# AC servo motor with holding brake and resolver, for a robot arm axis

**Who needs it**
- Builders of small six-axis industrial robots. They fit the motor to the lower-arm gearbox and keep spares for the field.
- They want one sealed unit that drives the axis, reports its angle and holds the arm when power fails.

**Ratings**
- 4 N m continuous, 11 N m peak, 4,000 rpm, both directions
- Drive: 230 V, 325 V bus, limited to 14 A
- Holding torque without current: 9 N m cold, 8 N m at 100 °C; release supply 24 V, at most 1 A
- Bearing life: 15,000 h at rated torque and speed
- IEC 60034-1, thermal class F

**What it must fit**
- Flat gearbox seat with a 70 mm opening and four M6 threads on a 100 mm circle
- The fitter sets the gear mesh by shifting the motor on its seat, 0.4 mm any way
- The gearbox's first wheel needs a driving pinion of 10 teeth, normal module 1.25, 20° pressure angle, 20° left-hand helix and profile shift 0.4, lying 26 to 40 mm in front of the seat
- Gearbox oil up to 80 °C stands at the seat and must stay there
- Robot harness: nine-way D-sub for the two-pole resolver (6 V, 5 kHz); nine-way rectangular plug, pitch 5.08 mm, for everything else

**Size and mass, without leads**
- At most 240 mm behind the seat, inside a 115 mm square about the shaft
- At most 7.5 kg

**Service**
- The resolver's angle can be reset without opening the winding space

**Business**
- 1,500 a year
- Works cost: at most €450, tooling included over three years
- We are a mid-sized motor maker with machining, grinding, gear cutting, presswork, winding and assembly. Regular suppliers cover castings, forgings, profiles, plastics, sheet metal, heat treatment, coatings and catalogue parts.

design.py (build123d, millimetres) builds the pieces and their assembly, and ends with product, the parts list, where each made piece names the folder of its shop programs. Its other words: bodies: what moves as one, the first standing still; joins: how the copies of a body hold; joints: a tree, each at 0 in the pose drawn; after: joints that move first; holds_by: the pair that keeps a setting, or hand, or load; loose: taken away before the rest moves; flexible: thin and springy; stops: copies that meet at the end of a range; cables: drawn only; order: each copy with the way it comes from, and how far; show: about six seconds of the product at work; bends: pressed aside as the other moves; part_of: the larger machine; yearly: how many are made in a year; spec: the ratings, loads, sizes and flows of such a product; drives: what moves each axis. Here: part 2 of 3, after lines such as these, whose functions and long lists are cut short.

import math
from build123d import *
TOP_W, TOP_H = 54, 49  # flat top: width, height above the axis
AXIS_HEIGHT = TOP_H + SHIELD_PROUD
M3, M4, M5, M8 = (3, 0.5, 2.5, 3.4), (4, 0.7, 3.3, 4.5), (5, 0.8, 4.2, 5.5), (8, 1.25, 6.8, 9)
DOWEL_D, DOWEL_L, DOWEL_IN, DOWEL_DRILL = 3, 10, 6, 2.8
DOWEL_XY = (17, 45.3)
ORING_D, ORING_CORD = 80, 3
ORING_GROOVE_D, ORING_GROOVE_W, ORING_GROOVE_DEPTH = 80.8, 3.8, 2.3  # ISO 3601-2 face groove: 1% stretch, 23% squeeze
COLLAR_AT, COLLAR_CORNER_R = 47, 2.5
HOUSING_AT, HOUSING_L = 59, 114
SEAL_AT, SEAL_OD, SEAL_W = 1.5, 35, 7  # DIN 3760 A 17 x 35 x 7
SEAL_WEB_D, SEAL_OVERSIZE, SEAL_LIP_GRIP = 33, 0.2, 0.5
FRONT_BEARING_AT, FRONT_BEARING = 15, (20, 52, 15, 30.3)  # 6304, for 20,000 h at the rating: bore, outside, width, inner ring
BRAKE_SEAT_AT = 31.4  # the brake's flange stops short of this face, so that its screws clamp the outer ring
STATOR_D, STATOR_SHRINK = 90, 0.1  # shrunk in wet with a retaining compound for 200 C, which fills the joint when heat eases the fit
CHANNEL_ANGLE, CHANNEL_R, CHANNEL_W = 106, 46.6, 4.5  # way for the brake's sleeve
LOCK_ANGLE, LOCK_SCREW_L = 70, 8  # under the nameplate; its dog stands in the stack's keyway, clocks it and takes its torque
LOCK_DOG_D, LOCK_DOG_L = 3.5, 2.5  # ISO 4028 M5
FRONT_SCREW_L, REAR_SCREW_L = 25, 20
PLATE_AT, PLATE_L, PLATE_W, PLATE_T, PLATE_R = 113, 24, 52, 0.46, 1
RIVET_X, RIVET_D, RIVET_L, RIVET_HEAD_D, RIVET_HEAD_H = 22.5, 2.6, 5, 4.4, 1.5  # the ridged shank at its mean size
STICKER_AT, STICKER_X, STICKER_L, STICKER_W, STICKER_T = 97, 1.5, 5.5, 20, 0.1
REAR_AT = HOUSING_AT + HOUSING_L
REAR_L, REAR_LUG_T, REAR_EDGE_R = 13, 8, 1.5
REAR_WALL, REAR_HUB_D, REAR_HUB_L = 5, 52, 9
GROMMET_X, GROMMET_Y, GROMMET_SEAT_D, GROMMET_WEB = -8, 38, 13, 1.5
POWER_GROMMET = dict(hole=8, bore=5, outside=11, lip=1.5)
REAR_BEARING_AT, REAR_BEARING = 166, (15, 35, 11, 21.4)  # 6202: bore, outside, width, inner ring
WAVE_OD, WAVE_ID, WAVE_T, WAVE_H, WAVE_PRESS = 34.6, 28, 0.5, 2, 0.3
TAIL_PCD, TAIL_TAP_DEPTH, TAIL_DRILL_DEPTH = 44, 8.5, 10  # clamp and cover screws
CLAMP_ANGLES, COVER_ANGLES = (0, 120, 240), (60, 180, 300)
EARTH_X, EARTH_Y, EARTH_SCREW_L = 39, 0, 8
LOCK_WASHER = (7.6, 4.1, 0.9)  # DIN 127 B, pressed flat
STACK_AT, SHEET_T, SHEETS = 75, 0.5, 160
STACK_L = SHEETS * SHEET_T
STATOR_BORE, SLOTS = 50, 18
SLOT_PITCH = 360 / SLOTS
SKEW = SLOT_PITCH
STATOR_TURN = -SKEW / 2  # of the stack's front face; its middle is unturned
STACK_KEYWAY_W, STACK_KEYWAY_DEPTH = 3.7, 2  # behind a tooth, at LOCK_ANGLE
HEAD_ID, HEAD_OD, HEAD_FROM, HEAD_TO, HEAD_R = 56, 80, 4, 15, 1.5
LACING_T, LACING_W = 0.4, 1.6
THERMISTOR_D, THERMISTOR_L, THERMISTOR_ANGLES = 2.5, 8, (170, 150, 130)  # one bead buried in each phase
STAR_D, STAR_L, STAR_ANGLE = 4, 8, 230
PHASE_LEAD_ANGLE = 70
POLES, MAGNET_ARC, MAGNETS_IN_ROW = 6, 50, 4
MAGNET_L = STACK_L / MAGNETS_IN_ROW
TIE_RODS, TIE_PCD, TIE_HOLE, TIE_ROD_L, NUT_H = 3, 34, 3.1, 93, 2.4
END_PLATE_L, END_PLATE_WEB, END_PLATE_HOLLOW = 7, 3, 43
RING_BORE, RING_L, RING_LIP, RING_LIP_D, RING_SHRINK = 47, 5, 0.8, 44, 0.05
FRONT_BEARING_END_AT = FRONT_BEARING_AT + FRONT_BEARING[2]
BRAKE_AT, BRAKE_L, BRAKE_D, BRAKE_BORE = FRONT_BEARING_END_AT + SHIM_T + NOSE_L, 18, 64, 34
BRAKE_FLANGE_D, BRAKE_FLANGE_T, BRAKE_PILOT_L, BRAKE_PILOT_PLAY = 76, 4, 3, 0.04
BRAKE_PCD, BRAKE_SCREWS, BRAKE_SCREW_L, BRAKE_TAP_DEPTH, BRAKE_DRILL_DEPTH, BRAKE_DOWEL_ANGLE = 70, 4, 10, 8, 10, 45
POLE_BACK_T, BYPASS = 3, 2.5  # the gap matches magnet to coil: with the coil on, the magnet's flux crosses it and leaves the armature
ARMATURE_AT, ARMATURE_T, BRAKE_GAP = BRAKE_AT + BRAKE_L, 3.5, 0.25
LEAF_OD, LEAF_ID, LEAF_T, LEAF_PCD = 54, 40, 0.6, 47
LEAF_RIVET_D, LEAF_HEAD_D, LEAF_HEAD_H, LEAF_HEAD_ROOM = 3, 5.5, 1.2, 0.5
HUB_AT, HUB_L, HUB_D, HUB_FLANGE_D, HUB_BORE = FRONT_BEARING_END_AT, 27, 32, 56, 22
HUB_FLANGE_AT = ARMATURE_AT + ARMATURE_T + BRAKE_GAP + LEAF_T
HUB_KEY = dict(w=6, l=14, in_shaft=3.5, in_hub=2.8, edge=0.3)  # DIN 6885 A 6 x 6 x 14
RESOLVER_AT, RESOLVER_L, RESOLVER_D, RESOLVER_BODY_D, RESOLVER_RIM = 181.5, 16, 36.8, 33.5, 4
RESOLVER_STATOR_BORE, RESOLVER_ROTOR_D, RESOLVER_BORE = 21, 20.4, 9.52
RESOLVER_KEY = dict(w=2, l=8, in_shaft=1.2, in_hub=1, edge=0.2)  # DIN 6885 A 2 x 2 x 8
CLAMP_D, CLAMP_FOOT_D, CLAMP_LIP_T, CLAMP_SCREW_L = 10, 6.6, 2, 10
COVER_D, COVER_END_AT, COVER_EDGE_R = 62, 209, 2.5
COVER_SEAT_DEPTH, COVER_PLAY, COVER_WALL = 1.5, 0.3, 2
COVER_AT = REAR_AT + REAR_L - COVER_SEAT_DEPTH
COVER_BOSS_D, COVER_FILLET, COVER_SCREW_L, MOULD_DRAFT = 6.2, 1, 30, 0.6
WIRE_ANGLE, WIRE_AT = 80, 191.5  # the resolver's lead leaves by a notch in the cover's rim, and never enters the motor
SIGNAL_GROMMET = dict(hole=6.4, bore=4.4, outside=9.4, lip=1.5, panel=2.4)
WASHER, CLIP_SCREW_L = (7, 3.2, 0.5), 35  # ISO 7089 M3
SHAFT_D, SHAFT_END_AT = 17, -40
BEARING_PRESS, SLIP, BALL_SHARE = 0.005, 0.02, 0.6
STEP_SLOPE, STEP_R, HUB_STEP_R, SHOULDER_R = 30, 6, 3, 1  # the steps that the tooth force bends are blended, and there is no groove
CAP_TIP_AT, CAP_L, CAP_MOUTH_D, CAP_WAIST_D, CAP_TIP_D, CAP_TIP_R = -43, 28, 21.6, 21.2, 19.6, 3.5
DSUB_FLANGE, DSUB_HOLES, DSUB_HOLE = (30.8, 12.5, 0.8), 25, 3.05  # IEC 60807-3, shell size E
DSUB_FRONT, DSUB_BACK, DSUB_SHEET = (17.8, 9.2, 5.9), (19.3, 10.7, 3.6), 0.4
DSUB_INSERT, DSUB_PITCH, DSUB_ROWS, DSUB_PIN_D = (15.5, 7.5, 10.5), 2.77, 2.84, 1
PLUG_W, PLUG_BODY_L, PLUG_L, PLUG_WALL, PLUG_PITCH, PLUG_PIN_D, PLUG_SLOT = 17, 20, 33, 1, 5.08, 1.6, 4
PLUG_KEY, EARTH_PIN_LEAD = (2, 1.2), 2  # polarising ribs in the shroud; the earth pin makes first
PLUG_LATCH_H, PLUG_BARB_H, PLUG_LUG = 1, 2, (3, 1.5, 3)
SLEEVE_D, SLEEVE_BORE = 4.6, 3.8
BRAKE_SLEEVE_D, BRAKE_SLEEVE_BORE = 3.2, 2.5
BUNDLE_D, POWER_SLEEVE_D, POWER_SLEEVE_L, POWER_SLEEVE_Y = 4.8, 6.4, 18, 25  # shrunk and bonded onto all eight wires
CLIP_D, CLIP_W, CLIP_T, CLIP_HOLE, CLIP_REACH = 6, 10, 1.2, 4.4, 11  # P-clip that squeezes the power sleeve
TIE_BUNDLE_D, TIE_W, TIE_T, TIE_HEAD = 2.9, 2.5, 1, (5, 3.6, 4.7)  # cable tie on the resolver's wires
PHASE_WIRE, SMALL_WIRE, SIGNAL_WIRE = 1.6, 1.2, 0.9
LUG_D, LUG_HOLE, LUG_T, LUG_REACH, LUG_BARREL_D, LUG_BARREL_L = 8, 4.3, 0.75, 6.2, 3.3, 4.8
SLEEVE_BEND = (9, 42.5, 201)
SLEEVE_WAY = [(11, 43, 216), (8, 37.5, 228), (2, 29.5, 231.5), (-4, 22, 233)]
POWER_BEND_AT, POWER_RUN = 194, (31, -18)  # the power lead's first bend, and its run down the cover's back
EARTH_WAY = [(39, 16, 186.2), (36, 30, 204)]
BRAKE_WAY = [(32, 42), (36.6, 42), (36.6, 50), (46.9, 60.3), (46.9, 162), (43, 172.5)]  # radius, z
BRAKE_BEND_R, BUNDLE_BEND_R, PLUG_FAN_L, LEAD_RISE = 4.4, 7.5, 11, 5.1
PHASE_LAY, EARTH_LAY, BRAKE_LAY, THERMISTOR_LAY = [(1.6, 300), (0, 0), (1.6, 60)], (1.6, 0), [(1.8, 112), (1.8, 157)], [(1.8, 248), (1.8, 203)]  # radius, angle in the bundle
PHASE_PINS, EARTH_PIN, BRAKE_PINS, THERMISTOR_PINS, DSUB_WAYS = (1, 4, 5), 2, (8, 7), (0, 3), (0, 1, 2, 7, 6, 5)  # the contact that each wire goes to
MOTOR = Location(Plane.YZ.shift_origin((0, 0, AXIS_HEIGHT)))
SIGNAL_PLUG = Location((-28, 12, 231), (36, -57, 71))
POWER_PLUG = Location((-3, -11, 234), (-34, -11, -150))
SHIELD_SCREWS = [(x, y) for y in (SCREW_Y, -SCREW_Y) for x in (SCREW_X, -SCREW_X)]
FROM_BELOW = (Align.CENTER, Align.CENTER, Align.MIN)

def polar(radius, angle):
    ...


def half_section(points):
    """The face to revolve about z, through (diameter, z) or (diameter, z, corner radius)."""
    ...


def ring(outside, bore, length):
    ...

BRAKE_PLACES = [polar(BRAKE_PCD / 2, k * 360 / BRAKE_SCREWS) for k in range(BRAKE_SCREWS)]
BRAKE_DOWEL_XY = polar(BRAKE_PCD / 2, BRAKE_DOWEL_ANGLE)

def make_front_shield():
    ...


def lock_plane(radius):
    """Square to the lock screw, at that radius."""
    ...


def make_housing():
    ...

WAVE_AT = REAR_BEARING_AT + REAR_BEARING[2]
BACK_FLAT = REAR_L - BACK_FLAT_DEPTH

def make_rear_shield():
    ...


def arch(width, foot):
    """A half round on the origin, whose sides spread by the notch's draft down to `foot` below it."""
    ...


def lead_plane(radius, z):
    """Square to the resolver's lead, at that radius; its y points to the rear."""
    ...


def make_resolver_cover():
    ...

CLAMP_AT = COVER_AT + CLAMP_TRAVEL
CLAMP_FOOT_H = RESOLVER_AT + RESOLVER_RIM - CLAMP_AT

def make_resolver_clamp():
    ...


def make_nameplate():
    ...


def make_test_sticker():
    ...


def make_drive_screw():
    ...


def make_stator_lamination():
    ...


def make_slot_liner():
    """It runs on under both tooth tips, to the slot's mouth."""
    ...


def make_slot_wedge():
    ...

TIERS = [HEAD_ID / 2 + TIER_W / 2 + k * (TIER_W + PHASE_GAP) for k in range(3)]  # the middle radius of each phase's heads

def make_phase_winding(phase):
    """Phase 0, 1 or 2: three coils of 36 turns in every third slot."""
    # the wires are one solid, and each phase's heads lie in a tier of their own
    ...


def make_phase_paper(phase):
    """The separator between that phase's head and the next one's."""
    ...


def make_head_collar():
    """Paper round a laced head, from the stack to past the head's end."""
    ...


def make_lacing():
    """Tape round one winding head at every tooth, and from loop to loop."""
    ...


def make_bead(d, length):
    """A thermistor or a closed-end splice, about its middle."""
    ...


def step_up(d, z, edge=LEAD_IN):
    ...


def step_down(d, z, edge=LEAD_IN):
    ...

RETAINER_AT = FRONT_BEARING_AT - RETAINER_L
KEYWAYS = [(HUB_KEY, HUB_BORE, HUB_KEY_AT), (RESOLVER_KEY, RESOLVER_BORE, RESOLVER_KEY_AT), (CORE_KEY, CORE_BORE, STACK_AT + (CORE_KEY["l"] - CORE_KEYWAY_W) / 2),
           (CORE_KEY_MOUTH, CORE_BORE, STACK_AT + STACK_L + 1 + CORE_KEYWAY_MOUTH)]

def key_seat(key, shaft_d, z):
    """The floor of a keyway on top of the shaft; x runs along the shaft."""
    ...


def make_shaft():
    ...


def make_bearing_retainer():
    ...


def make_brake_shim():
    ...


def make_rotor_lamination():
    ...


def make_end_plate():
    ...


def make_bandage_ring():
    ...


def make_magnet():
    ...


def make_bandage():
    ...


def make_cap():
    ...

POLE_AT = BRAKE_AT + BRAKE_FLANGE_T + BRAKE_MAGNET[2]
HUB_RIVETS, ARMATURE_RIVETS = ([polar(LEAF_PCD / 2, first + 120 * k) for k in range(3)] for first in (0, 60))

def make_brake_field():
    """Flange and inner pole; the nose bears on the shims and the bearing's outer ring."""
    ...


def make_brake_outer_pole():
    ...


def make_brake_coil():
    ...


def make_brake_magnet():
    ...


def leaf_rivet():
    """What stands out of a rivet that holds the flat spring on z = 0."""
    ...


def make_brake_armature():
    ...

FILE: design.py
def waved_ring(outside, bore, thickness, height):
    """A spring ring with three waves; an upper crest lies on +x."""
    wave = (height - thickness) / 2
    rims = [Edge.make_spline([(*polar(d / 2, a), wave + wave * math.cos(math.radians(3 * a))) for a in range(0, 360, 10)], periodic=True) for d in (bore, outside)]
    with BuildPart() as washer:
        extrude(Face.make_surface_from_curves(*rims), thickness, dir=(0, 0, 1))
    return washer.part


def make_brake_spring():
    """Flat when free, and riveted in turn to hub and armature: it carries the torque without play, and draws the armature back."""
    with BuildPart() as spring:
        add(waved_ring(LEAF_OD, LEAF_ID, LEAF_T, LEAF_T + BRAKE_GAP))
        with Locations(*HUB_RIVETS, *ARMATURE_RIVETS):
            Hole(LEAF_RIVET_D / 2)
    return spring.part


def keyway_in_hub(key, bore, length):
    with BuildPart() as keyway:
        Box(key["w"], bore / 2 + key["in_hub"], length, align=(Align.CENTER, Align.MIN, Align.MIN))
    return keyway.part


def make_brake_hub():
    flange = HUB_FLANGE_AT - HUB_AT
    with BuildPart() as hub:
        revolve(half_section([(HUB_BORE, 0), *step_up(HUB_D, 0, 1), (HUB_D, flange), (HUB_FLANGE_D, flange), (HUB_FLANGE_D, HUB_L),
                              (HUB_BORE + 2 * SHOULDER_R, HUB_L), (HUB_BORE, HUB_L - SHOULDER_R)]), Axis.Z)
        add(keyway_in_hub(HUB_KEY, HUB_BORE, HUB_L), mode=Mode.SUBTRACT)
        with Locations(*ARMATURE_RIVETS):
            Hole(LEAF_HEAD_D / 2 + LEAF_HEAD_ROOM)
        with Locations(*[Location((*xy, flange), (180, 0, 0)) for xy in HUB_RIVETS]):
            add(leaf_rivet())
    return hub.part


def make_resolver_stator():
    with BuildPart() as stator:
        revolve(half_section([(RESOLVER_STATOR_BORE, 0), *step_up(RESOLVER_D - SLIP, 0, 0.3), (RESOLVER_D - SLIP, RESOLVER_RIM), (RESOLVER_BODY_D, RESOLVER_RIM),
                              *step_down(RESOLVER_BODY_D, RESOLVER_L), (RESOLVER_STATOR_BORE, RESOLVER_L)]), Axis.Z)
    return stator.part


def make_resolver_rotor():
    with BuildPart() as rotor:
        add(ring(RESOLVER_ROTOR_D, RESOLVER_BORE, RESOLVER_L))
        chamfer(rotor.edges().filter_by(GeomType.CIRCLE), 0.3)
        add(keyway_in_hub(RESOLVER_KEY, RESOLVER_BORE, RESOLVER_L), mode=Mode.SUBTRACT)
    return rotor.part


# ---------------------------------------------------------------- standard parts

def ball_track(bearing, play=0):
    bore, outside, width, _ = bearing
    with BuildPart() as track:
        with Locations((0, 0, width / 2)):
            Torus((bore + outside) / 4, BALL_SHARE * (outside - bore) / 4 + play)
    return track.part


def make_inner_ring(bearing):
    bore, _, width, shoulder = bearing
    with BuildPart() as inner:
        add(ring(shoulder, bore, width))
        add(ball_track(bearing, SLIP), mode=Mode.SUBTRACT)
    return inner.part


def make_outer_ring(bearing):
    # balls, cage and both seals are one with this ring
    _, outside, width, shoulder = bearing
    side = (outside + shoulder) / 2 - 1
    with BuildPart() as outer:
        revolve(half_section([(side, 0), *step_up(outside, 0, 0.3), *step_down(outside, width, 0.3), (side, width), (side, width - 0.3),
                              (shoulder + 0.1, width - 0.3), (shoulder + 0.1, 0.3), (side, 0.3)]), Axis.Z)
        add(ball_track(bearing))
    return outer.part


def make_cap_screw(thread, length):
    """ISO 4762."""
    d = thread[0]
    head, key = {3: (5.5, 2.5), 4: (7, 3), 5: (8.5, 4)}[d]
    with BuildPart() as screw:
        revolve(half_section([(0, -length), *step_up(d, -length, 0.12 * d), (d, 0), (head, 0), *step_down(head, d, 0.08 * d), (0, d)]), Axis.Z)
        with BuildSketch(Plane.XY.offset(d)):
            RegularPolygon(key / 2, 6, major_radius=False)
        extrude(amount=-0.55 * d, mode=Mode.SUBTRACT)
    return screw.part


def make_nut(thread, flats, height):
    with BuildPart() as nut:
        with BuildSketch():
            RegularPolygon(flats / 2, 6, major_radius=False)
            Circle(thread[0] / 2, mode=Mode.SUBTRACT)
        extrude(amount=height)
        revolve(half_section([(0, 0), (flats, 0), (1.2 * flats, 0.07 * flats), (1.2 * flats, height - 0.07 * flats), (flats, height), (0, height)]), Axis.Z, mode=Mode.INTERSECT)
    return nut.part


def make_tie_rod():
    with BuildPart() as rod:
        Cylinder(M3[0] / 2, TIE_ROD_L, align=(Align.CENTER, Align.CENTER, Align.MAX))
        chamfer(rod.edges().filter_by(GeomType.CIRCLE), 0.35)
    return rod.part


def make_key(key):
    with BuildPart() as part:
        with BuildSketch():
            SlotOverall(key["l"], key["w"])
        extrude(amount=key["w"])
        chamfer(part.faces().sort_by(Axis.Z)[0].edges() + part.faces().sort_by(Axis.Z)[-1].edges(), key["edge"])
    return part.part


def make_dowel():
    with BuildPart() as dowel:
        Cylinder(DOWEL_D / 2, DOWEL_L, align=FROM_BELOW)
        chamfer(dowel.edges().filter_by(GeomType.CIRCLE), 0.1 * DOWEL_D)
    return dowel.part


def make_shaft_seal():
    """The open side, with the garter spring, faces the gearbox oil at +z."""
    r, h, w = (SHAFT_D - SEAL_LIP_GRIP) / 2, (SEAL_OD + SEAL_OVERSIZE - SHAFT_D + SEAL_LIP_GRIP) / 2, SEAL_W
    case = [(0.93, 0), (1, 0.1), (1, 0.9), (0.93, 1), (0.76, 1), (0.72, 0.95), (0.72, 0.28)]
    lip = [(0.3, 0.28), (0.25, 0.42), (0.3, 0.56), (0.3, 0.76), (0.36, 0.8), (0.36, 0.88), (0.3, 0.95), (0.23, 0.95), (0, 0.72), (0.205, 0.28), (0.22, 0)]
    with BuildPart() as seal:
        with BuildSketch(Plane.XZ):
            with BuildLine():
                Polyline(*[(r + a * h, b * w) for a, b in case], *[(r + a * w, b * w) for a, b in lip], close=True)
            make_face()
            with Locations((r + 0.34 * w, 0.66 * w)):
                Circle(0.07 * w)
        revolve(axis=Axis.Z)
    return seal.part


def make_o_ring():
    with BuildPart() as o_ring:
        Torus((ORING_D + ORING_CORD) / 2, ORING_CORD / 2)
    return o_ring.part


def make_set_screw(thread, length):
    """ISO 4028, with a dog point."""
    d = thread[0]
    with BuildPart() as screw:
        revolve(half_section([(0, -length), *step_up(LOCK_DOG_D, -length, 0.2), (LOCK_DOG_D, LOCK_DOG_L - length), *step_up(d, LOCK_DOG_L - length), (d, 0), (0, 0)]), Axis.Z)
        with BuildSketch():
            RegularPolygon(d / 4, 6, major_radius=False)
        extrude(amount=-0.4 * d, mode=Mode.SUBTRACT)
    return screw.part


def make_grommet(size):
    lip, r, web = size["lip"], 0.4 * size["lip"], GROMMET_WEB
    with BuildPart() as grommet:
        revolve(half_section([(size["bore"], lip, r / 2), (size["outside"], lip, r), (size["outside"], 0, r), (size["hole"], 0), (size["hole"], -web),
                              (size["outside"], -web, r), (size["outside"], -web - lip, r), (size["bore"], -web - lip, r / 2)]), Axis.Z)
    return grommet.part


def make_slide_in_grommet(size):
    """It fills the cover's notch down to the rear shield; z = 0 is the cover's outside."""
    foot = WIRE_AT - COVER_AT
    with BuildPart() as grommet:
        extrude(arch(size["hole"], foot), size["panel"], dir=(0, 0, -1))
        extrude(arch(size["outside"], foot - COVER_SEAT_DEPTH), size["lip"], dir=(0, 0, 1))
        extrude(Pos(0, 0, -size["panel"]) * arch(size["outside"], foot), size["lip"], dir=(0, 0, -1))
        Hole(size["bore"] / 2)
    return grommet.part


def make_cable_clip():
    """The screw is at the origin, the lead runs along y."""
    # its two legs, screwed shut, are one
    with BuildPart() as clip:
        with BuildSketch(Plane.XZ):
            with Locations((-CLIP_W / 2, 0)):
                Rectangle(CLIP_REACH + CLIP_W / 2, 2 * CLIP_T, align=Align.MIN)
            with Locations((CLIP_REACH, CLIP_D / 2 + CLIP_T)):
                Circle(CLIP_D / 2 + CLIP_T)
                Circle(CLIP_D / 2, mode=Mode.SUBTRACT)
        extrude(amount=CLIP_W / 2, both=True)
        fillet(clip.edges().filter_by(Axis.Z).group_by(Axis.X)[0], 0.4 * CLIP_W)
        Hole(CLIP_HOLE / 2)
    return clip.part


def make_cable_tie(bundle):
    r = bundle / 2
    with BuildPart() as tie:
        with Locations((-r - TIE_T / 2, r + TIE_HEAD[1] / 2)):
            Box(*TIE_HEAD, align=FROM_BELOW)
        fillet(tie.edges().filter_by(Axis.Z), TIE_T)
        with Locations((0, 0, (TIE_HEAD[2] - TIE_W) / 2)):
            add(ring(bundle + 2 * TIE_T, bundle, TIE_W))
    return tie.part


def make_earth_lug():
    with BuildPart() as lug:
        with BuildSketch():
            Circle(LUG_D / 2)
            Rectangle(LUG_REACH + 0.6, 0.85 * LUG_BARREL_D, align=(Align.MIN, Align.CENTER))
            Circle(LUG_HOLE / 2, mode=Mode.SUBTRACT)
        extrude(amount=LUG_T)
        with BuildSketch(Plane.YZ.offset(LUG_REACH)), Locations((0, LUG_BARREL_D / 2)):
            Circle(LUG_BARREL_D / 2)
            Circle(LUG_BARREL_D / 2 - LUG_T, mode=Mode.SUBTRACT)
        extrude(amount=LUG_BARREL_L)
    return lug.part


# ---------------------------------------------------------------- plugs; each mates toward its +z

def d_shape(size, inset=0):
    with BuildSketch() as shape:
        Trapezoid(size[0] + 1 - 2 * inset, size[1] - 2 * inset, 80)
        fillet(shape.vertices(), 2.6 - inset)
    return shape.sketch.face()


DSUB_PINS = [((k - 2) * DSUB_PITCH, -DSUB_ROWS / 2) for k in range(5)] + [((k - 1.5) * DSUB_PITCH, DSUB_ROWS / 2) for k in range(4)]
PLUG_PINS = [(x * PLUG_PITCH, y * PLUG_PITCH) for y in (-1, 0, 1) for x in (-1, 0, 1)]


def make_signal_plug_shell():
    with BuildPart() as shell:
        with BuildSketch():
            RectangleRounded(*DSUB_FLANGE[:2], 1)
            with GridLocations(DSUB_HOLES, 0, 2, 1):
                Circle(DSUB_HOLE / 2, mode=Mode.SUBTRACT)
        extrude(amount=-DSUB_FLANGE[2])
        extrude(d_shape(DSUB_FRONT), DSUB_FRONT[2])
        extrude(d_shape(DSUB_BACK), -DSUB_BACK[2] - DSUB_FLANGE[2])
        extrude(d_shape(DSUB_FRONT, DSUB_SHEET), DSUB_FRONT[2], both=True, mode=Mode.SUBTRACT)
        with Locations((0, 0, DSUB_FRONT[2] / 2)), GridLocations(4, DSUB_FRONT[1], 3, 2):
            Box(2, DSUB_SHEET, 2.4, mode=Mode.SUBTRACT)  # earthing dimples
    return shell.part


def make_signal_plug_insert():
    with BuildPart() as insert:
        extrude(d_shape(DSUB_FRONT, DSUB_SHEET), -DSUB_BACK[2] - DSUB_FLANGE[2])
        with BuildSketch():
            RectangleRounded(DSUB_INSERT[0], DSUB_INSERT[1], 1.5)
        extrude(amount=-DSUB_INSERT[2])
        with Locations(*DSUB_PINS):
            Hole(DSUB_PIN_D / 2)
    return insert.part


def make_pin(d, behind, ahead):
    with BuildPart() as pin:
        revolve(half_section([(0, -behind), (d, -behind), (d, ahead, 0.4 * d), (0, ahead)]), Axis.Z)
    return pin.part


def make_power_plug():
    wall = -PLUG_W / 2  # the one with the latch
    with BuildPart() as plug:
        with BuildSketch():
            RectangleRounded(PLUG_W, PLUG_W, PLUG_WALL / 2)
        extrude(amount=PLUG_L)
        with Locations((0, 0, PLUG_BODY_L)):
            Box(PLUG_W - 2 * PLUG_WALL, PLUG_W - 2 * PLUG_WALL, PLUG_L, align=FROM_BELOW, mode=Mode.SUBTRACT)
        with Locations((0, wall, PLUG_BODY_L + PLUG_SLOT)), GridLocations(2 * PLUG_SLOT, 0, 2, 1):
            Box(PLUG_SLOT, 2 * PLUG_WALL, PLUG_L, align=FROM_BELOW, mode=Mode.SUBTRACT)  # in one wall only, beside the latch
        with BuildSketch(Plane.YZ):
            Polygon((wall, PLUG_L), (wall - PLUG_LATCH_H, PLUG_L), (wall - PLUG_LATCH_H, PLUG_BODY_L / 2 + PLUG_SLOT), (wall - PLUG_BARB_H, PLUG_BODY_L / 2), (wall, PLUG_BODY_L / 2), align=None)
        extrude(amount=PLUG_SLOT / 2, both=True)  # latch with its barb
        with PolarLocations(0, 2, 90, 180), Locations((PLUG_PITCH / 2, wall + PLUG_WALL, PLUG_BODY_L)):
            Box(*PLUG_KEY, PLUG_L - PLUG_BODY_L, align=(Align.CENTER, Align.MIN, Align.MIN))  # off centre on two neighbouring walls: a turned socket butts on them
        with Locations((0, 0, PLUG_BODY_L / 4)), GridLocations(PLUG_W, 0, 2, 1):
            Box(3 * PLUG_WALL, PLUG_SLOT, PLUG_BODY_L / 2, align=FROM_BELOW)  # side catches
        with Locations((0, wall, 0)), GridLocations(PLUG_W - PLUG_LUG[0] - PLUG_WALL, 0, 2, 1):
            Box(*PLUG_LUG, align=(Align.CENTER, Align.MAX, Align.MIN))  # stop lugs
        with Locations(*PLUG_PINS):
            Hole(PLUG_PIN_D / 2)
    return plug.part


LEAD_FROM_R = COVER_D / 2 - SIGNAL_GROMMET["panel"] - SIGNAL_GROMMET["lip"]


def sleeve_path():
    start, mouth = (lead_plane(r, WIRE_AT) for r in (LEAD_FROM_R, COVER_D / 2 + SIGNAL_GROMMET["lip"]))
    with BuildLine() as path:
        Line(start.origin, mouth.origin)
        bend = TangentArc(mouth.origin, SLEEVE_BEND, tangent=mouth.z_dir)
        Spline(SLEEVE_BEND, *SLEEVE_WAY, tangents=(bend % 1, Vector(SLEEVE_WAY[-1]) - Vector(SLEEVE_WAY[-2])))
    return path.wire()


def brake_corners(side=0):
    """The brake's lead from its coil, through the shield's notch and the housing's channel, to past the rear winding head."""
    return [Vector(*polar(r, CHANNEL_ANGLE), z) + Vector(*polar(side, CHANNEL_ANGLE + 90)) for r, z in BRAKE_WAY]


def brake_sleeve_path():
    with BuildLine() as path:
        FilletPolyline(*brake_corners(), radius=BRAKE_BEND_R)
    return path.wire()


def make_sleeve(path, outside, bore):
    with BuildPart() as sleeve:
        with BuildSketch(Plane(path @ 0, z_dir=path % 0)):
            Circle(outside / 2)
            Circle(bore / 2, mode=Mode.SUBTRACT)
        sweep(path=path)
    return sleeve.part


# ---------------------------------------------------------------- wiring: a way is a list of (point, direction)

def bent(corners, radius):
    """A way along straight runs, with a bend of that radius at each corner."""
    corners = [Vector(c) for c in corners]
    runs = [(b - a).normalized() for a, b in zip(corners, corners[1:])]
    way = [(corners[0], runs[0])]
    for corner, before, after in zip(corners[1:], runs, runs[1:]):
        half = math.radians(before.get_angle(after) / 2)
        middle = corner + (after - before).normalized() * radius * (1 / math.cos(half) - 1)
        reach = radius * math.tan(half)
        way += [(corner - before * reach, before), *[(middle, (before + after).normalized())] * (half > 0.4), (corner + after * reach, after)]
    return way + [(corners[-1], runs[-1])]


def strand(way, offset):
    """One wire of a bundle that follows the way."""
    across, wire = Vector(1, 0, 0), []
    for point, direction in way:
        across = (across - direction * across.dot(direction)).normalized()
        wire.append((point + across * offset[0] + direction.cross(across) * offset[1], direction))
    return wire


def contact(plug, xy, z):
    return (plug * Pos(*xy, z)).position, Plane(plug).z_dir


def cable(d, colour, way):
    turn = Location((0, 0, 0), MOTOR.orientation)
    return {"d": d, "finish": f"{colour} plastic", "through": [["frame", tuple((MOTOR * Pos(p)).position), tuple((turn * Pos(v)).position)] for p, v in way]}


def power_corners():
    """The power lead from its grommet, through the clip, to its plug."""
    run = [(CLIP_X, y, CLIP_AT) for y in POWER_RUN]
    return [Vector(c) for c in ((GROMMET_X, GROMMET_Y, REAR_FACE_AT), (GROMMET_X, GROMMET_Y, POWER_BEND_AT), *run, *(contact(POWER_PLUG, (0, 0), -z)[0] for z in (PLUG_BODY_L, PLUG_FAN_L)))]


def bead_lead(phase, side):
    """One of the two leads that rise from the thermistor in that phase."""
    xy = Vector(*polar(TIERS[phase], THERMISTOR_ANGLES[phase])) + Vector(*polar(side * SMALL_WIRE / 2, THERMISTOR_ANGLES[phase] + 90))
    return [xy + Vector(0, 0, HEAD_END_AT + rise) for rise in (0, LEAD_RISE - 1)]


def power_cables():
    outside = bent(power_corners(), BUNDLE_BEND_R)

    def wire(d, colour, lay, pin, inside, turn_at):
        xy = Vector(GROMMET_X, GROMMET_Y) + Vector(*polar(*lay))
        way = bent([*inside, xy + Vector(0, 0, turn_at), xy + Vector(0, 0, REAR_FACE_AT)], 3.1 * d) + strand(outside, polar(*lay))[1:]
        return cable(d, colour, [*way, contact(POWER_PLUG, PLUG_PINS[pin], 0)])

    phases = [wire(PHASE_WIRE, colour, lay, pin, [(*polar(r, PHASE_LEAD_ANGLE), HEAD_END_AT + rise) for rise in (0, LEAD_RISE)], HEAD_END_AT + LEAD_RISE)
              for r, colour, lay, pin in zip(TIERS, ("black", "red", "blue"), PHASE_LAY, PHASE_PINS)]
    brake = [wire(SMALL_WIRE, colour, lay, pin, brake_corners(side * SMALL_WIRE / 2), REAR_FACE_AT - REAR_WALL - 2)
             for side, colour, lay, pin in zip((-1, 1), ("orange", "grey"), BRAKE_LAY, BRAKE_PINS)]
    heat = [wire(SMALL_WIRE, "white", lay, pin, bead_lead(phase, side), HEAD_END_AT + LEAD_RISE - 1) for (phase, side), lay, pin in zip(((0, 1), (2, -1)), THERMISTOR_LAY, THERMISTOR_PINS)]
    links = [cable(SMALL_WIRE, "white", bent([*bead_lead(phase, -1), *bead_lead(phase + 1, 1)[::-1]], 3.1 * SMALL_WIRE)) for phase in (0, 1)]
    in_clip = strand(outside, polar(*EARTH_LAY))[6:]
    lug, entry = (EARTH_X, EARTH_Y + LUG_REACH + LUG_BARREL_L / 2, BACK_FLAT_AT + LUG_BARREL_D / 2), in_clip[0][0]
    earth = bent([lug, *EARTH_WAY, entry + Vector(0, BUNDLE_BEND_R, 0), entry], 3.1 * PHASE_WIRE) + in_clip[1:]
    return [*phases, *brake, *heat, *links, cable(PHASE_WIRE, "yellow", [*earth, contact(POWER_PLUG, PLUG_PINS[EARTH_PIN], 0)])]


def star_cables():
    """The inner end of each phase, to the splice that makes the star point."""
    splice = Location(polar(TIERS[1], STAR_ANGLE), STAR_ANGLE)
    ends = [[(*polar(TIERS[tier], STAR_ANGLE + 2 * SLOT_PITCH), HEAD_END_AT + SMALL_WIRE / 2 - LACING_T),
             *((splice * Pos((tier - 1) * SMALL_WIRE, y, STAR_AT)).position for y in (STAR_L, STAR_L / 2))] for tier in range(3)]
    return [cable(SMALL_WIRE, "#9a4a1c", bent(end, 3.1 * SMALL_WIRE)) for end in ends]


def signal_cables():
    start, sleeve = lead_plane(RESOLVER_BODY_D / 2, WIRE_AT), sleeve_path()
    way = [(start.origin, start.z_dir), *((sleeve @ (k / 16), sleeve % (k / 16)) for k in range(17))]
    colours = ("#5a1410", "white", "black", "#5a1410", "#b9b29a", "#7a4a1e")
    return [cable(SIGNAL_WIRE, colour, [*strand(way, polar(1, 60 * k)), contact(SIGNAL_PLUG, DSUB_PINS[pin], -DSUB_INSERT[2])])
            for k, (colour, pin) in enumerate(zip(colours, DSUB_WAYS))]


# ---------------------------------------------------------------- assembly

def at(z, xy=(0, 0), turn=0, back=False):
    """A place on the motor; back: the piece's z points to the shaft end."""
    return MOTOR * Location((*xy, z), (0, 0, turn)) * Rot(180 * back, 0, 0)


def on_top(z, x=0, lift=0):
    return MOTOR * Location((x, TOP_H + lift, z), (-90, 0, 0))


STACK_END_AT = STACK_AT + STACK_L
TIE_PLACES = [polar(TIE_PCD / 2, k * 360 / TIE_RODS) for k in range(TIE_RODS)]
RING_FROM = END_PLATE_L + RING_LIP - RING_L
REAR_FACE_AT, BACK_FLAT_AT = REAR_AT + REAR_L, REAR_AT + BACK_FLAT
CLIP_PLACE, *COVER_PLACES = [polar(TAIL_PCD / 2, a) for a in COVER_ANGLES]
HEAD_END_AT = STACK_END_AT + HEAD_TO
STAR_AT = HEAD_END_AT + STAR_D / 2
CLIP_X, CLIP_AT = CLIP_PLACE[0] + CLIP_REACH, COVER_END_AT + CLIP_T + CLIP_D / 2  # the middle of its loop

if __name__ == "__main__":
    stator_lamination, rotor_lamination, magnet = make_stator_lamination(), make_rotor_lamination(), make_magnet()
    liner, wedge, lacing = make_slot_liner(), make_slot_wedge(), make_lacing()
    end_plate, bandage_ring, tie_rod, tie_nut = make_end_plate(), make_bandage_ring(), make_tie_rod(), make_nut(M3, 5.5, NUT_H)
    front_screw, rear_screw = make_cap_screw(M5, FRONT_SCREW_L), make_cap_screw(M5, REAR_SCREW_L)
    brake_screw, clamp_screw, cover_screw = make_cap_screw(M3, BRAKE_SCREW_L), make_cap_screw(M3, CLAMP_SCREW_L), make_cap_screw(M3, COVER_SCREW_L)
    clamp, drive_screw = make_resolver_clamp(), make_drive_screw()
    washer, shim, dowel = ring(*WASHER), make_brake_shim(), make_dowel()
    inner_paper, outer_paper, head_collar, thermistor = make_phase_paper(0), make_phase_paper(1), make_head_collar(), make_bead(THERMISTOR_D, THERMISTOR_L)
    paper_places = [STACK_AT - HEAD_TO, STACK_END_AT + HEAD_FROM]
    signal_pin, power_pin = make_pin(DSUB_PIN_D, DSUB_INSERT[2], DSUB_FRONT[2] - 0.7), make_pin(PLUG_PIN_D, 0, PLUG_L - PLUG_SLOT)
    assembly = Compound(children=[
        at(0) * make_front_shield(),  # Front shield-1
        at(HOUSING_AT) * make_housing(),  # Housing-1
        at(REAR_AT) * make_rear_shield(),  # Rear shield-1
        at(COVER_AT) * make_resolver_cover(),  # Resolver cover-1

        *[at(COLLAR_AT, xy, back=True) * front_screw for xy in SHIELD_SCREWS],  # Front screw
        *[at(REAR_AT + REAR_LUG_T, xy) * rear_screw for xy in SHIELD_SCREWS],  # Rear screw
        *[at(COVER_END_AT + WASHER[2], xy) * cover_screw for xy in COVER_PLACES],  # Cover screw
        *[at(COVER_END_AT, xy) * washer for xy in COVER_PLACES],  # Cover washer
        at(COVER_END_AT + 2 * CLIP_T, CLIP_PLACE) * washer,  # Cover washer-3
        at(COVER_END_AT, CLIP_PLACE) * make_cable_clip(),  # Cable clip-1
        at(COVER_END_AT + 2 * CLIP_T + WASHER[2], CLIP_PLACE) * make_cap_screw(M3, CLIP_SCREW_L),  # Clip screw-1
        at(HOUSING_AT) * Location(lock_plane(STATOR_D / 2 - STACK_KEYWAY_DEPTH + LOCK_SCREW_L)) * make_set_screw(M5, LOCK_SCREW_L),  # Stator lock screw-1
        at(HOUSING_AT + DOWEL_IN - DOWEL_L, DOWEL_XY) * dowel,  # Dowel-1
        at(REAR_AT - DOWEL_IN, DOWEL_XY) * dowel,  # Dowel-2
        at(BRAKE_SEAT_AT - DOWEL_IN, BRAKE_DOWEL_XY) * dowel,  # Dowel-3
        on_top(PLATE_AT) * make_nameplate(),  # Nameplate-1
        *[on_top(PLATE_AT, x, PLATE_T) * drive_screw for x in (RIVET_X, -RIVET_X)],  # Drive screw
        on_top(STICKER_AT, STICKER_X) * make_test_sticker(),  # Test sticker-1
        at(ORING_GROOVE_DEPTH - ORING_CORD / 2) * make_o_ring(),  # O-ring-1
        at(SEAL_AT + SEAL_W, back=True) * make_shaft_seal(),  # Shaft seal-1
        *[at(STACK_AT + k * SHEET_T, turn=STATOR_TURN + (k + 0.5) * SKEW / SHEETS) * stator_lamination for k in range(SHEETS)],  # Stator lamination
        *[at(STACK_AT, turn=STATOR_TURN + k * SLOT_PITCH) * liner for k in range(SLOTS)],  # Slot liner
        *[at(STACK_AT, turn=STATOR_TURN + k * SLOT_PITCH) * wedge for k in range(SLOTS)],  # Slot wedge
        at(STACK_AT, turn=STATOR_TURN) * make_phase_winding(0),  # Winding U-1
        at(STACK_AT, turn=STATOR_TURN) * make_phase_winding(2),  # Winding V-1
        at(STACK_AT, turn=STATOR_TURN) * make_phase_winding(1),  # Winding W-1
        *[at(z) * inner_paper for z in paper_places],  # Inner phase paper
        *[at(z) * outer_paper for z in paper_places],  # Outer phase paper
        at(STACK_AT, turn=STATOR_TURN, back=True) * lacing,  # Lacing-1
        at(STACK_END_AT, turn=STATOR_TURN) * lacing,  # Lacing-2
        at(STACK_AT, back=True) * head_collar,  # Head collar-1
        at(STACK_END_AT) * head_collar,  # Head collar-2
        *[at(HEAD_END_AT - THERMISTOR_L / 2, polar(r, a)) * thermistor for r, a in zip(TIERS, THERMISTOR_ANGLES)],  # Thermistor
        at(STAR_AT, polar(TIERS[1], STAR_ANGLE), STAR_ANGLE) * Rot(90, 0, 0) * make_bead(STAR_D, STAR_L),  # Star splice-1
        at(0) * make_shaft(),  # Shaft-1
        *[at(STACK_AT + k * SHEET_T) * rotor_lamination for k in range(SHEETS)],  # Rotor lamination
        at(STACK_AT, back=True) * end_plate,  # End plate-1
        at(STACK_END_AT) * end_plate,  # End plate-2
        *[at(STACK_AT + (STACK_L + TIE_ROD_L) / 2, xy) * tie_rod for xy in TIE_PLACES],  # Tie rod
        *[at(STACK_AT - END_PLATE_WEB, xy, back=True) * tie_nut for xy in TIE_PLACES],  # Tie nut
        *[at(STACK_END_AT + END_PLATE_WEB, xy) * tie_nut for xy in TIE_PLACES],  # Tie nut
        *[at(STACK_AT + k * MAGNET_L, turn=pole * 360 / POLES) * magnet for k in range(MAGNETS_IN_ROW) for pole in range(POLES)],  # Magnet
        at(STACK_AT) * make_bandage(),  # Bandage-1
        at(STACK_AT - RING_FROM, back=True) * bandage_ring,  # Bandage ring-1
        at(STACK_END_AT + RING_FROM) * bandage_ring,  # Bandage ring-2
        at(FRONT_BEARING_AT) * make_inner_ring(FRONT_BEARING),  # Front bearing inner ring-1
        at(FRONT_BEARING_AT) * make_outer_ring(FRONT_BEARING),  # Front bearing outer ring-1
        at(RETAINER_AT) * make_bearing_retainer(),  # Bearing retainer-1
        at(REAR_BEARING_AT) * make_inner_ring(REAR_BEARING),  # Rear bearing inner ring-1
        at(REAR_BEARING_AT) * make_outer_ring(REAR_BEARING),  # Rear bearing outer ring-1
        at(WAVE_AT - WAVE_PRESS / 2) * waved_ring(WAVE_OD, WAVE_ID, WAVE_T, WAVE_H + WAVE_PRESS),  # Wave washer-1
        at(BRAKE_AT) * make_brake_field(),  # Brake field-1
        at(BRAKE_AT + BRAKE_FLANGE_T) * make_brake_magnet(),  # Brake magnet-1
        at(POLE_AT) * make_brake_outer_pole(),  # Brake outer pole-1
        at(POLE_AT + POLE_BACK_T) * make_brake_coil(),  # Brake coil-1
        MOTOR * make_sleeve(brake_sleeve_path(), BRAKE_SLEEVE_D, BRAKE_SLEEVE_BORE),  # Brake sleeve-1
        *[at(BRAKE_AT + BRAKE_FLANGE_T, xy) * brake_screw for xy in BRAKE_PLACES],  # Brake screw
        at(ARMATURE_AT) * make_brake_armature(),  # Brake armature-1
        at(ARMATURE_AT + ARMATURE_T) * make_brake_spring(),  # Brake spring-1
        at(HUB_AT) * make_brake_hub(),  # Brake hub-1
        *[at(FRONT_BEARING_END_AT, turn=turn) * shim for turn in (0, 180)],  # Brake shim
        MOTOR * Location(key_seat(*KEYWAYS[0])) * make_key(HUB_KEY),  # Hub key-1
        MOTOR * Location(key_seat(*KEYWAYS[1])) * make_key(RESOLVER_KEY),  # Resolver key-1
        at(RESOLVER_AT) * make_resolver_stator(),  # Resolver stator-1
        at(RESOLVER_AT) * make_resolver_rotor(),  # Resolver rotor-1
        at(RESOLVER_AT + RESOLVER_L) * make_nut(M8, 13, 6.8),  # Resolver nut-1
        *[at(CLAMP_AT, polar(TAIL_PCD / 2, a)) * clamp for a in CLAMP_ANGLES],  # Resolver clamp
        *[at(CLAMP_AT + CLAMP_FOOT_H + CLAMP_LIP_T, polar(TAIL_PCD / 2, a)) * clamp_screw for a in CLAMP_ANGLES],  # Clamp screw
        at(BACK_FLAT_AT, (EARTH_X, EARTH_Y), 90) * make_earth_lug(),  # Earth lug-1
        at(BACK_FLAT_AT + LUG_T, (EARTH_X, EARTH_Y)) * ring(*LOCK_WASHER),  # Earth washer-1
        at(BACK_FLAT_AT + LUG_T + LOCK_WASHER[2], (EARTH_X, EARTH_Y)) * make_cap_screw(M4, EARTH_SCREW_L),  # Earth screw-1
        at(BACK_FLAT_AT, (GROMMET_X, GROMMET_Y)) * make_grommet(POWER_GROMMET),  # Power grommet-1
        at(REAR_FACE_AT, (GROMMET_X, GROMMET_Y)) * make_cable_tie(BUNDLE_D),  # Lead tie-1
        MOTOR * Location((CLIP_X, POWER_SLEEVE_Y, CLIP_AT), (90, 0, 0)) * ring(POWER_SLEEVE_D, BUNDLE_D, POWER_SLEEVE_L),  # Power sleeve-1
        MOTOR * Location(lead_plane(COVER_D / 2, WIRE_AT)) * make_slide_in_grommet(SIGNAL_GROMMET),  # Signal grommet-1
        MOTOR * Location(lead_plane(LEAD_FROM_R - TIE_HEAD[2], WIRE_AT)) * make_cable_tie(TIE_BUNDLE_D),  # Cable tie-1
        MOTOR * make_sleeve(sleeve_path(), SLEEVE_D, SLEEVE_BORE),  # Signal sleeve-1
        MOTOR * SIGNAL_PLUG * make_signal_plug_shell(),  # Signal plug shell-1
        MOTOR * SIGNAL_PLUG * make_signal_plug_insert(),  # Signal plug insert-1
        *[MOTOR * SIGNAL_PLUG * Pos(*xy) * signal_pin for xy in DSUB_PINS],  # Signal pin
        MOTOR * POWER_PLUG * make_power_plug(),  # Power plug-1
        *[MOTOR * POWER_PLUG * Pos(*xy) * power_pin for k, xy in enumerate(PLUG_PINS) if k != EARTH_PIN],  # Power pin
        MOTOR * POWER_PLUG * Pos(*PLUG_PINS[EARTH_PIN]) * make_pin(PLUG_PIN_D, 0, PLUG_L - PLUG_SLOT + EARTH_PIN_LEAD),  # Earth pin-1
        at(CAP_TIP_AT) * make_cap(),  # Transport cap-1
    ])


def copies(name, count):
    return [f"{name}-{k + 1}" for k in range(count)]


def put(names, way, travel):
    return {"put": [names] if isinstance(names, str) else names, "from": way, "travel": travel}


def laid(name, how):
    return {"put": [name], "in_place": how}


def thread(size, z0, z1, xy=(0, 0), male=False):
    return {"male": male, "d": size[0], "pitch": size[1], "from": [*xy, z0], "to": [*xy, z1]}


FRONT, REAR, ABOVE = [-1, 0, 0], [1, 0, 0], [0, 0, 1]
ON_AXIS = [0, 0, AXIS_HEIGHT]
ORANGE = "#f8672f paint"
STATOR_SHEETS, ROTOR_SHEETS = copies("Stator lamination", SHEETS), copies("Rotor lamination", SHEETS)
LINERS, WEDGES, MAGNETS = copies("Slot liner", SLOTS), copies("Slot wedge", SLOTS), copies("Magnet", POLES * MAGNETS_IN_ROW)
PHASE_PAPERS = copies("Inner phase paper", 2) + copies("Outer phase paper", 2)
WINDINGS = ["Winding U-1", "Winding W-1", "Winding V-1"]  # in the order of their slots
BRAKE = "permanent-magnet holding brake 9 N m, 24 V 18 W, 76 x 19, field"
ARMATURE_SET = "armature set with flat spring and hub, bore 22, for a permanent-magnet holding brake 9 N m"
BEARING_6304 = "deep groove ball bearing 6304-2RS, 20 x 52 x 15, C 16.8 kN"
RESOLVER = "frameless resolver size 15, 2 poles, 6 V 5 kHz, ratio 0.5, bore 9.52"
DSUB, PLUG = "D-sub plug DE-9, crimp, 5 A", "rectangular plug, polarised, 9 ways with a leading earth pin, pitch 5.08, crimp, 16 A 400 V"
WIRE = {"bought": "enamelled copper wire 2 x 0.75, class H, 108 turns, wound in place", "material": "copper", "finish": "#9a4a1c copper", "grams": 240}
GROMMET = {"material": "rubber EPDM", "finish": "black rubber", "flexible": True}
PAPER = {"material": "aramid paper", "finish": "#e3d9b0 plastic", "flexible": True}
TIE = {"bought": "heat-stabilised cable tie, strap 2.5 x 1", "material": "PA66"}

product = {
    "name": "Robot axis servo motor with brake and resolver",
    "yearly": 1500,
    "part_of": "industrial robot, axis 2",
    "pieces": {
        "Front shield": {"folder": "front_shield", "material": "aluminium A356", "finish": ORANGE,
                         "threads": [thread(M3, BRAKE_SEAT_AT, BRAKE_SEAT_AT - BRAKE_TAP_DEPTH, xy) for xy in BRAKE_PLACES]},
        "Housing": {"folder": "housing", "material": "aluminium 6063-T6", "finish": ORANGE, "inside": "aluminium"},
        "Rear shield": {"folder": "rear_shield", "material": "aluminium A356", "finish": ORANGE},
        "Resolver cover": {"folder": "resolver_cover", "material": "PA6-GF30", "finish": "#8d9094 plastic"},
        "Resolver clamp": {"folder": "resolver_clamp", "material": "free-cutting steel 11SMnPb30", "finish": "zinc steel"},
        "Nameplate": {"folder": "nameplate", "material": "aluminium 5052-H32", "finish": "aluminium"},
        "Stator lamination": {"folder": "stator_lamination", "material": "electrical steel M400-50A", "finish": "grey steel"},
        "Rotor lamination": {"folder": "rotor_lamination", "material": "electrical steel M400-50A", "finish": "grey steel"},
        "Shaft": {"folder": "shaft", "material": "case-hardening steel 16MnCr5", "finish": "steel"},
        "End plate": {"folder": "end_plate", "material": "aluminium 6061-T6", "finish": "aluminium"},
        "Bandage ring": {"folder": "bandage_ring", "material": "stainless steel 303", "finish": "stainless steel"},
        "Bearing retainer": {"folder": "bearing_retainer", "material": "alloy steel 42CrMo4", "finish": "steel"},
        "Brake shim": {"folder": "brake_shim", "material": "steel DC01", "finish": "steel"},
        "Front screw": {"bought": f"ISO4762 M5x{FRONT_SCREW_L}", "finish": ORANGE},
        "Rear screw": {"bought": f"ISO4762 M5x{REAR_SCREW_L}", "finish": ORANGE},
        "Cover screw": {"bought": f"ISO4762 M3x{COVER_SCREW_L}"},
        "Clip screw": {"bought": f"ISO4762 M3x{CLIP_SCREW_L}"},
        "Cover washer": {"bought": "ISO7089 M3"},
        "Stator lock screw": {"bought": f"socket set screw with dog point, ISO 4028 M5 x {LOCK_SCREW_L}", "material": "steel", "finish": "blackened steel", "grams": 0.8,
                              "threads": [thread(M5, 0, LOCK_DOG_L - LOCK_SCREW_L, male=True)]},
        "Dowel": {"bought": f"ISO2338 {DOWEL_D}x{DOWEL_L}"},
        "Earth washer": {"bought": "spring lock washer M4, DIN 127 B, 4.1 x 7.6 x 0.9", "material": "zinc steel", "finish": "zinc steel", "grams": 0.19},
        "Clamp screw": {"bought": f"ISO4762 M3x{CLAMP_SCREW_L}"},
        "Brake screw": {"bought": f"ISO4762 M3x{BRAKE_SCREW_L}"},
        "Earth screw": {"bought": f"ISO4762 M4x{EARTH_SCREW_L}"},
        "Tie rod": {"bought": f"ROD M3x{TIE_ROD_L}"},
        "Tie nut": {"bought": "ISO4032 M3"},
        "Resolver nut": {"bought": "ISO4032 M8"},
        "Drive screw": {"bought": "hollow grooved drive rivet 2.5 x 5, round head, steel", "material": "mild steel", "finish": "zinc steel", "grams": 0.26},
        "Test sticker": {"bought": "self-adhesive polyester label 20 x 5.5", "material": "PET", "finish": "white plastic", "grams": 0.02},
        "O-ring": {"bought": f"ORING {ORING_D}x{ORING_CORD}", "material": "rubber NBR", "finish": "black rubber"},
        "Shaft seal": {"bought": "rotary shaft seal 17 x 35 x 7, type A, fkm", "material": "rubber FKM", "finish": "black rubber", "grams": 10},
        "Slot liner": {"bought": "formed slot liner, aramid paper 0.25", "grams": 0.7, **PAPER},
        "Slot wedge": {"bought": "formed U slot closure, aramid paper 0.3", "grams": 0.24, **PAPER},
        "Inner phase paper": {"bought": "aramid paper strip 11 x 0.25", "grams": 0.5, **PAPER},
        "Outer phase paper": {"bought": "aramid paper strip 11 x 0.25, longer cut", "grams": 0.6, **PAPER},
        "Head collar": {"bought": "aramid paper strip 16 x 0.25", "grams": 1, **PAPER},
        "Winding U": WIRE, "Winding V": WIRE, "Winding W": WIRE,
        "Lacing": {"bought": "polyester lacing tape 1.6 x 0.4", "material": "polyester tape", "finish": "#e6d08a fabric", "grams": 0.8},
        "Thermistor": {"bought": "triple PTC winding thermistor 150 C, DIN 44082, beads and leads with reinforced insulation, 4 kV", "material": "ceramic", "finish": "blue plastic", "grams": 0.15},
        "Star splice": {"bought": "insulated closed-end crimp splice, 1.5-3 mm2", "material": "copper in a glass sleeve", "finish": "#e3d9b0 plastic", "grams": 0.5},
        "Magnet": {"bought": "NdFeB arc magnet N35SH, 48.4 x 42.5 x 20, 50 degrees", "material": "neodymium magnet", "finish": "nickel", "grams": 8.7},
        "Bandage": {"bought": "glass banding tape with epoxy, 0.3", "material": "glass fibre tape", "finish": "#d8c98c plastic", "grams": 7.5},
        "Front bearing inner ring": {"bought": BEARING_6304, "material": "bearing steel 100Cr6", "finish": "steel", "grams": 38},
        "Front bearing outer ring": {"bought": BEARING_6304, "material": "bearing steel 100Cr6", "finish": "steel", "grams": 107},
        "Rear bearing inner ring": {"bought": "BEARING 6202"}, "Rear bearing outer ring": {"bought": "BEARING 6202"},
        "Wave washer": {"bought": "wave spring washer for bearing 6202, 34.6 x 28 x 0.5, free 3, 90 N at 2", "material": "spring steel", "finish": "bright steel", "grams": 1.3, "flexible": True},
        "Brake field": {"bought": BRAKE, "material": "mild steel S235", "finish": "zinc steel", "grams": 182},
        "Brake outer pole": {"bought": BRAKE, "material": "mild steel S235", "finish": "zinc steel", "grams": 76},
        "Brake coil": {"bought": BRAKE, "material": "copper, potted", "finish": "copper", "grams": 58},
        "Brake magnet": {"bought": BRAKE, "material": "neodymium magnet", "finish": "dark grey steel", "grams": 8},
        "Brake armature": {"bought": ARMATURE_SET, "material": "mild steel S235", "finish": "nitrided grey steel", "grams": 65},
        "Brake spring": {"bought": ARMATURE_SET, "material": "spring steel", "finish": "blackened spring steel", "grams": 4.7, "flexible": True},
        "Brake hub": {"bought": ARMATURE_SET, "material": "steel C45", "finish": "blackened steel", "grams": 122},
        "Hub key": {"bought": "parallel key DIN6885 A 6 x 6 x 14, steel C45", "material": "steel C45", "finish": "bright steel", "grams": 3.6},
        "Resolver key": {"bought": "parallel key DIN6885 A 2 x 2 x 8, steel C45", "material": "steel C45", "finish": "bright steel", "grams": 0.24},
        "Resolver stator": {"bought": RESOLVER, "material": "iron and copper", "finish": "stainless steel", "grams": 60},
        "Resolver rotor": {"bought": RESOLVER, "material": "iron and copper", "finish": "copper", "grams": 28},
        "Earth lug": {"bought": "bare crimp ring terminal M4, 0.5-1.5 mm2", "material": "copper, tinned", "finish": "tin", "grams": 0.56},
        "Power grommet": {"bought": "open grommet, hole 8, bore 5, flange 11, panel 1.5", "grams": 0.35, **GROMMET},
        "Signal grommet": {"bought": "slide-in U grommet, notch 6.4, bore 4.4, panel 2.4", "grams": 0.35, **GROMMET},
        "Cable clip": {"bought": "P-clip for a 6 mm lead, band 10 x 1.2, hole 4.4", "material": "PA6, heat-stabilised", "finish": "black plastic", "grams": 0.6},
        "Cable tie": {"finish": "natural white nylon", "grams": 0.12, **TIE},
        "Lead tie": {"finish": "black plastic", "grams": 0.14, **TIE},
        "Power sleeve": {"bought": "adhesive-lined elastomer heat-shrink sleeve 9/3, 18 long", "material": "rubber CR", "finish": "black rubber", "grams": 0.35, "flexible": True},
        "Brake sleeve": {"bought": "silicone-coated glass-fibre sleeving 2.5 x 0.35, 4 kV, 200 C", "material": "glass fibre braid", "finish": "#d08a2e plastic", "grams": 0.8, "flexible": True},
        "Signal sleeve": {"bought": "varnished glass-fibre sleeving 3.8 x 0.4", "material": "glass fibre braid", "finish": "#d08a2e plastic", "grams": 0.7, "flexible": True},
        "Signal plug shell": {"bought": DSUB, "material": "steel, tinned", "finish": "tin", "grams": 3.5},
        "Signal plug insert": {"bought": DSUB, "material": "PBT-GF30 V0", "finish": "#3c3e46 plastic", "grams": 1.8},
        "Signal pin": {"bought": DSUB, "material": "brass", "finish": "gold", "grams": 0.1},
        "Power plug": {"bought": PLUG, "material": "PA6 V0", "finish": "black plastic", "grams": 6},
        "Power pin": {"bought": PLUG, "material": "brass", "finish": "gold", "grams": 0.4},
        "Earth pin": {"bought": PLUG, "material": "brass", "finish": "gold", "grams": 0.43},
        "Transport cap": {"bought": "flexible shaft cap 16.5 x 26", "material": "TPE", "finish": "#ffc412 plastic", "grams": 4.5},
    },
    "bodies": {
        "frame": ["Front shield-1"],
        "rotor": ["Shaft-1", *ROTOR_SHEETS, *MAGNETS, *copies("End plate", 2), *copies("Tie rod", TIE_RODS), *copies("Tie nut", 2 * TIE_RODS), "Bandage-1",
                  *copies("Bandage ring", 2), "Front bearing inner ring-1", "Rear bearing inner ring-1", "Bearing retainer-1", "Brake hub-1",
                  "Brake spring-1", "Hub key-1", "Resolver key-1", "Resolver rotor-1", "Resolver nut-1"],
        "armature": ["Brake armature-1"],
        "cap": ["Transport cap-1"],
    },
    # The earth screw has a lock washer; all other screws and nuts are set with threadlocker, which isn't listed as a join
    "joins": [
        *[[a, b, "weld"] for a, b in zip(STATOR_SHEETS, STATOR_SHEETS[1:])],  # TIG seams in the notches on the stack's back
        *[[sheet, "Housing-1", "press"] for sheet in STATOR_SHEETS],  # the housing is warmed and shrunk on; the lock screw's dog keys the stack
        *[[liner, STATOR_SHEETS[SHEETS // 2], "glue"] for liner in LINERS],
        *[[piece, WINDINGS[k % 3], "glue"] for k in range(SLOTS) for piece in (LINERS[k], WEDGES[k])],
        *[[lacing, winding, "tie"] for lacing in copies("Lacing", 2) for winding in WINDINGS],
        *[[bead, winding, "glue"] for bead, winding in zip(copies("Thermistor", 3), WINDINGS)], ["Star splice-1", "Winding W-1", "glue"],
        *[[paper, "Winding W-1", "glue"] for paper in PHASE_PAPERS], *[[f"Head collar-{k}", f"Lacing-{k}", "glue"] for k in (1, 2)],
        *[[sheet, "Shaft-1", "press"] for sheet in ROTOR_SHEETS],
        *[[magnet, other, "glue"] for k, magnet in enumerate(MAGNETS) for other in (ROTOR_SHEETS[(2 * (k // POLES) + 1) * SHEETS // (2 * MAGNETS_IN_ROW)], "Bandage-1")],  # glued to all 40 laminations under it
        *[[f"Bandage ring-{k}", f"End plate-{k}", "press"] for k in (1, 2)],
        *[["Bandage-1", piece, "glue"] for piece in copies("End plate", 2) + copies("Bandage ring", 2)],  # cured with the rings on
        ["Front bearing inner ring-1", "Shaft-1", "press"], ["Bearing retainer-1", "Shaft-1", "press"], ["Rear bearing inner ring-1", "Shaft-1", "press"],
        ["Dowel-1", "Housing-1", "press"], ["Dowel-2", "Housing-1", "press"], ["Dowel-3", "Front shield-1", "press"],
        ["Brake sleeve-1", "Front shield-1", "glue"],  # bedded in silicone in its notch, with no slack toward the armature
        ["Cable clip-1", "Power sleeve-1", "clamp"],
        ["Shaft seal-1", "Front shield-1", "press"], ["O-ring-1", "Front shield-1", "press"],
        *[[stud, "Housing-1", "press"] for stud in copies("Drive screw", 2)],
        ["Test sticker-1", "Housing-1", "glue"], ["Signal sleeve-1", "Signal grommet-1", "press"],
    ],
    "joints": [
        {"name": "shaft", "type": "hinge", "on": "frame", "moves": "rotor", "at": ON_AXIS, "axis": REAR, "after": {"brake": BRAKE_GAP}},
        {"name": "brake", "type": "slide", "on": "rotor", "moves": "armature", "at": [ARMATURE_AT, 0, AXIS_HEIGHT], "axis": REAR, "range": [0, BRAKE_GAP],
         "holds_by": ["Brake armature-1", "Brake field-1"]},  # the magnet holds it shut; with the coil on, the spring draws it clear
        {"name": "cap", "type": "slide", "on": "rotor", "moves": "cap", "at": [CAP_TIP_AT, 0, AXIS_HEIGHT], "axis": FRONT, "range": [0, 2 * CAP_L], "loose": True},
    ],
    "stops": [{"joint": "brake", "at": 0, "between": ["Brake armature-1", "Brake field-1"]}],
    "bends": [["Brake spring-1", "Brake armature-1"]],
    # warm, 0.79 N m an ampere: 5.1 A rated, 14 A peak; cold, 219 V of the drive's 230 V at 4,000 rpm
    "drives": [{"joint": "shaft", "by": ["Winding U-1", "Magnet-1"], "rated": 4, "peak": 11, "speed": 24000, "brake": True}],
    # Supply, all from the robot's controller, whose stop circuit brakes the axis with the drive and then cuts the drive and the 24 V:
    #   drive, 325 V bus, fused and limited to 14 A: phases U, V, W (0.75 mm2) from the power plug to the star splice
    #   brake output, 24 V 0.75 A, fused: two wires (0.25 mm2) in the brake sleeve, power plug
    #   thermistor input, 2.5 V 1 mA: three beads in series, two wires, power plug
    #   protective earth: lug on a bare flat of the rear shield, through the clip with the others, power plug
    #   measuring board, 6 V 5 kHz 50 mA: excitation, sine and cosine pairs from the cover's notch through the signal sleeve, D-sub
    # All wires to the power plug are insulated for 600 V and 155 C.
    "cables": power_cables() + star_cables() + signal_cables(),
    "order": [
        {"group": "stator", "steps": [
            {"put": STATOR_SHEETS[:1]}, *[put(sheet, REAR, 5) for sheet in STATOR_SHEETS[1:]],
            *[laid(liner, "threaded") for liner in LINERS],
            laid("Winding U-1", "wound"), *[laid(paper, "wound") for paper in PHASE_PAPERS[:2]], laid("Winding W-1", "wound"),
            *[laid(paper, "wound") for paper in PHASE_PAPERS[2:]], laid("Winding V-1", "wound"), *[laid(wedge, "threaded") for wedge in WEDGES],
            put([*copies("Thermistor", 3), "Star splice-1"], REAR, 10), *[laid(lacing, "tied") for lacing in copies("Lacing", 2)],
            put("Head collar-1", FRONT, 20), put("Head collar-2", REAR, 20)]},  # then dipped in varnish and baked
        {"group": "wound housing", "steps": [
            {"put": ["Housing-1"]}, put("Dowel-1", FRONT, 10), put("Dowel-2", REAR, 10), put("@stator", REAR, 125), put("Stator lock screw-1", [0, *polar(1, LOCK_ANGLE)], 12)]},
        {"group": "core", "steps": [  # stacked on a keyed mandrel
            {"put": ["End plate-1"]}, put(copies("Tie rod", TIE_RODS), REAR, 15), put(copies("Tie nut", TIE_RODS), FRONT, 10),
            *[put(sheet, REAR, 95) for sheet in ROTOR_SHEETS], put("End plate-2", REAR, 15), put(copies("Tie nut", 2 * TIE_RODS)[TIE_RODS:], REAR, 10)]},
        {"group": "rotor", "steps": [
            {"put": ["Shaft-1"]}, put("@core", REAR, 140),  # the bare core, at 180 C, slides on without a press
            *[put(magnet, [0, *polar(1, k * 360 / POLES)], 10) for k, magnet in enumerate(MAGNETS)],
            laid("Bandage-1", "wound"), put("Bandage ring-1", FRONT, 120), put("Bandage ring-2", REAR, 50),  # then cured, and balanced with putty in the end plates' hollows
            put(["Hub key-1", "Resolver key-1"], ABOVE, 10), put(["Brake hub-1", "Brake spring-1", "Brake armature-1"], FRONT, 100),
            put(["Brake field-1", "Brake magnet-1", "Brake outer pole-1", "Brake coil-1"], FRONT, 95),
            put(["Front bearing inner ring-1", "Front bearing outer ring-1"], FRONT, 75), put("Bearing retainer-1", FRONT, 60),
            put("Brake shim-1", ABOVE, 40), put("Brake shim-2", [0, 0, -1], 40),  # stuck on with grease; the brake's gap is gauged and set here, in the open, and no size of the shield enters it
            put(["Rear bearing inner ring-1", "Rear bearing outer ring-1"], REAR, 45)]},
        {"put": ["Front shield-1"]}, put("Dowel-3", REAR, 40),
        put("@rotor", REAR, 110), put(copies("Brake screw", BRAKE_SCREWS), REAR, 45), put("Shaft seal-1", FRONT, 55),
        put("@wound housing", REAR, 155), laid("Brake sleeve-1", "threaded"),  # fed through the channel while the housing stands clear, and drawn taut as it goes on
        *[{"put": [screw], "path": [[-FRONT_SCREW_L - 1, 0, 0], [0, x, max(y, 0)]]} for screw, (x, y) in zip(copies("Front screw", 4), SHIELD_SCREWS)],
        {"group": "rear end", "steps": [{"put": ["Rear shield-1"]}, put("Power grommet-1", REAR, 12), put("Wave washer-1", FRONT, 20)]},
        put("@rear end", REAR, 45), put(copies("Rear screw", 4), REAR, 30),
        put(["Resolver rotor-1", "Resolver stator-1"], REAR, 25), put("Resolver nut-1", REAR, 10),
        put(copies("Resolver clamp", 3), REAR, 20), put(copies("Clamp screw", 3), REAR, 25),
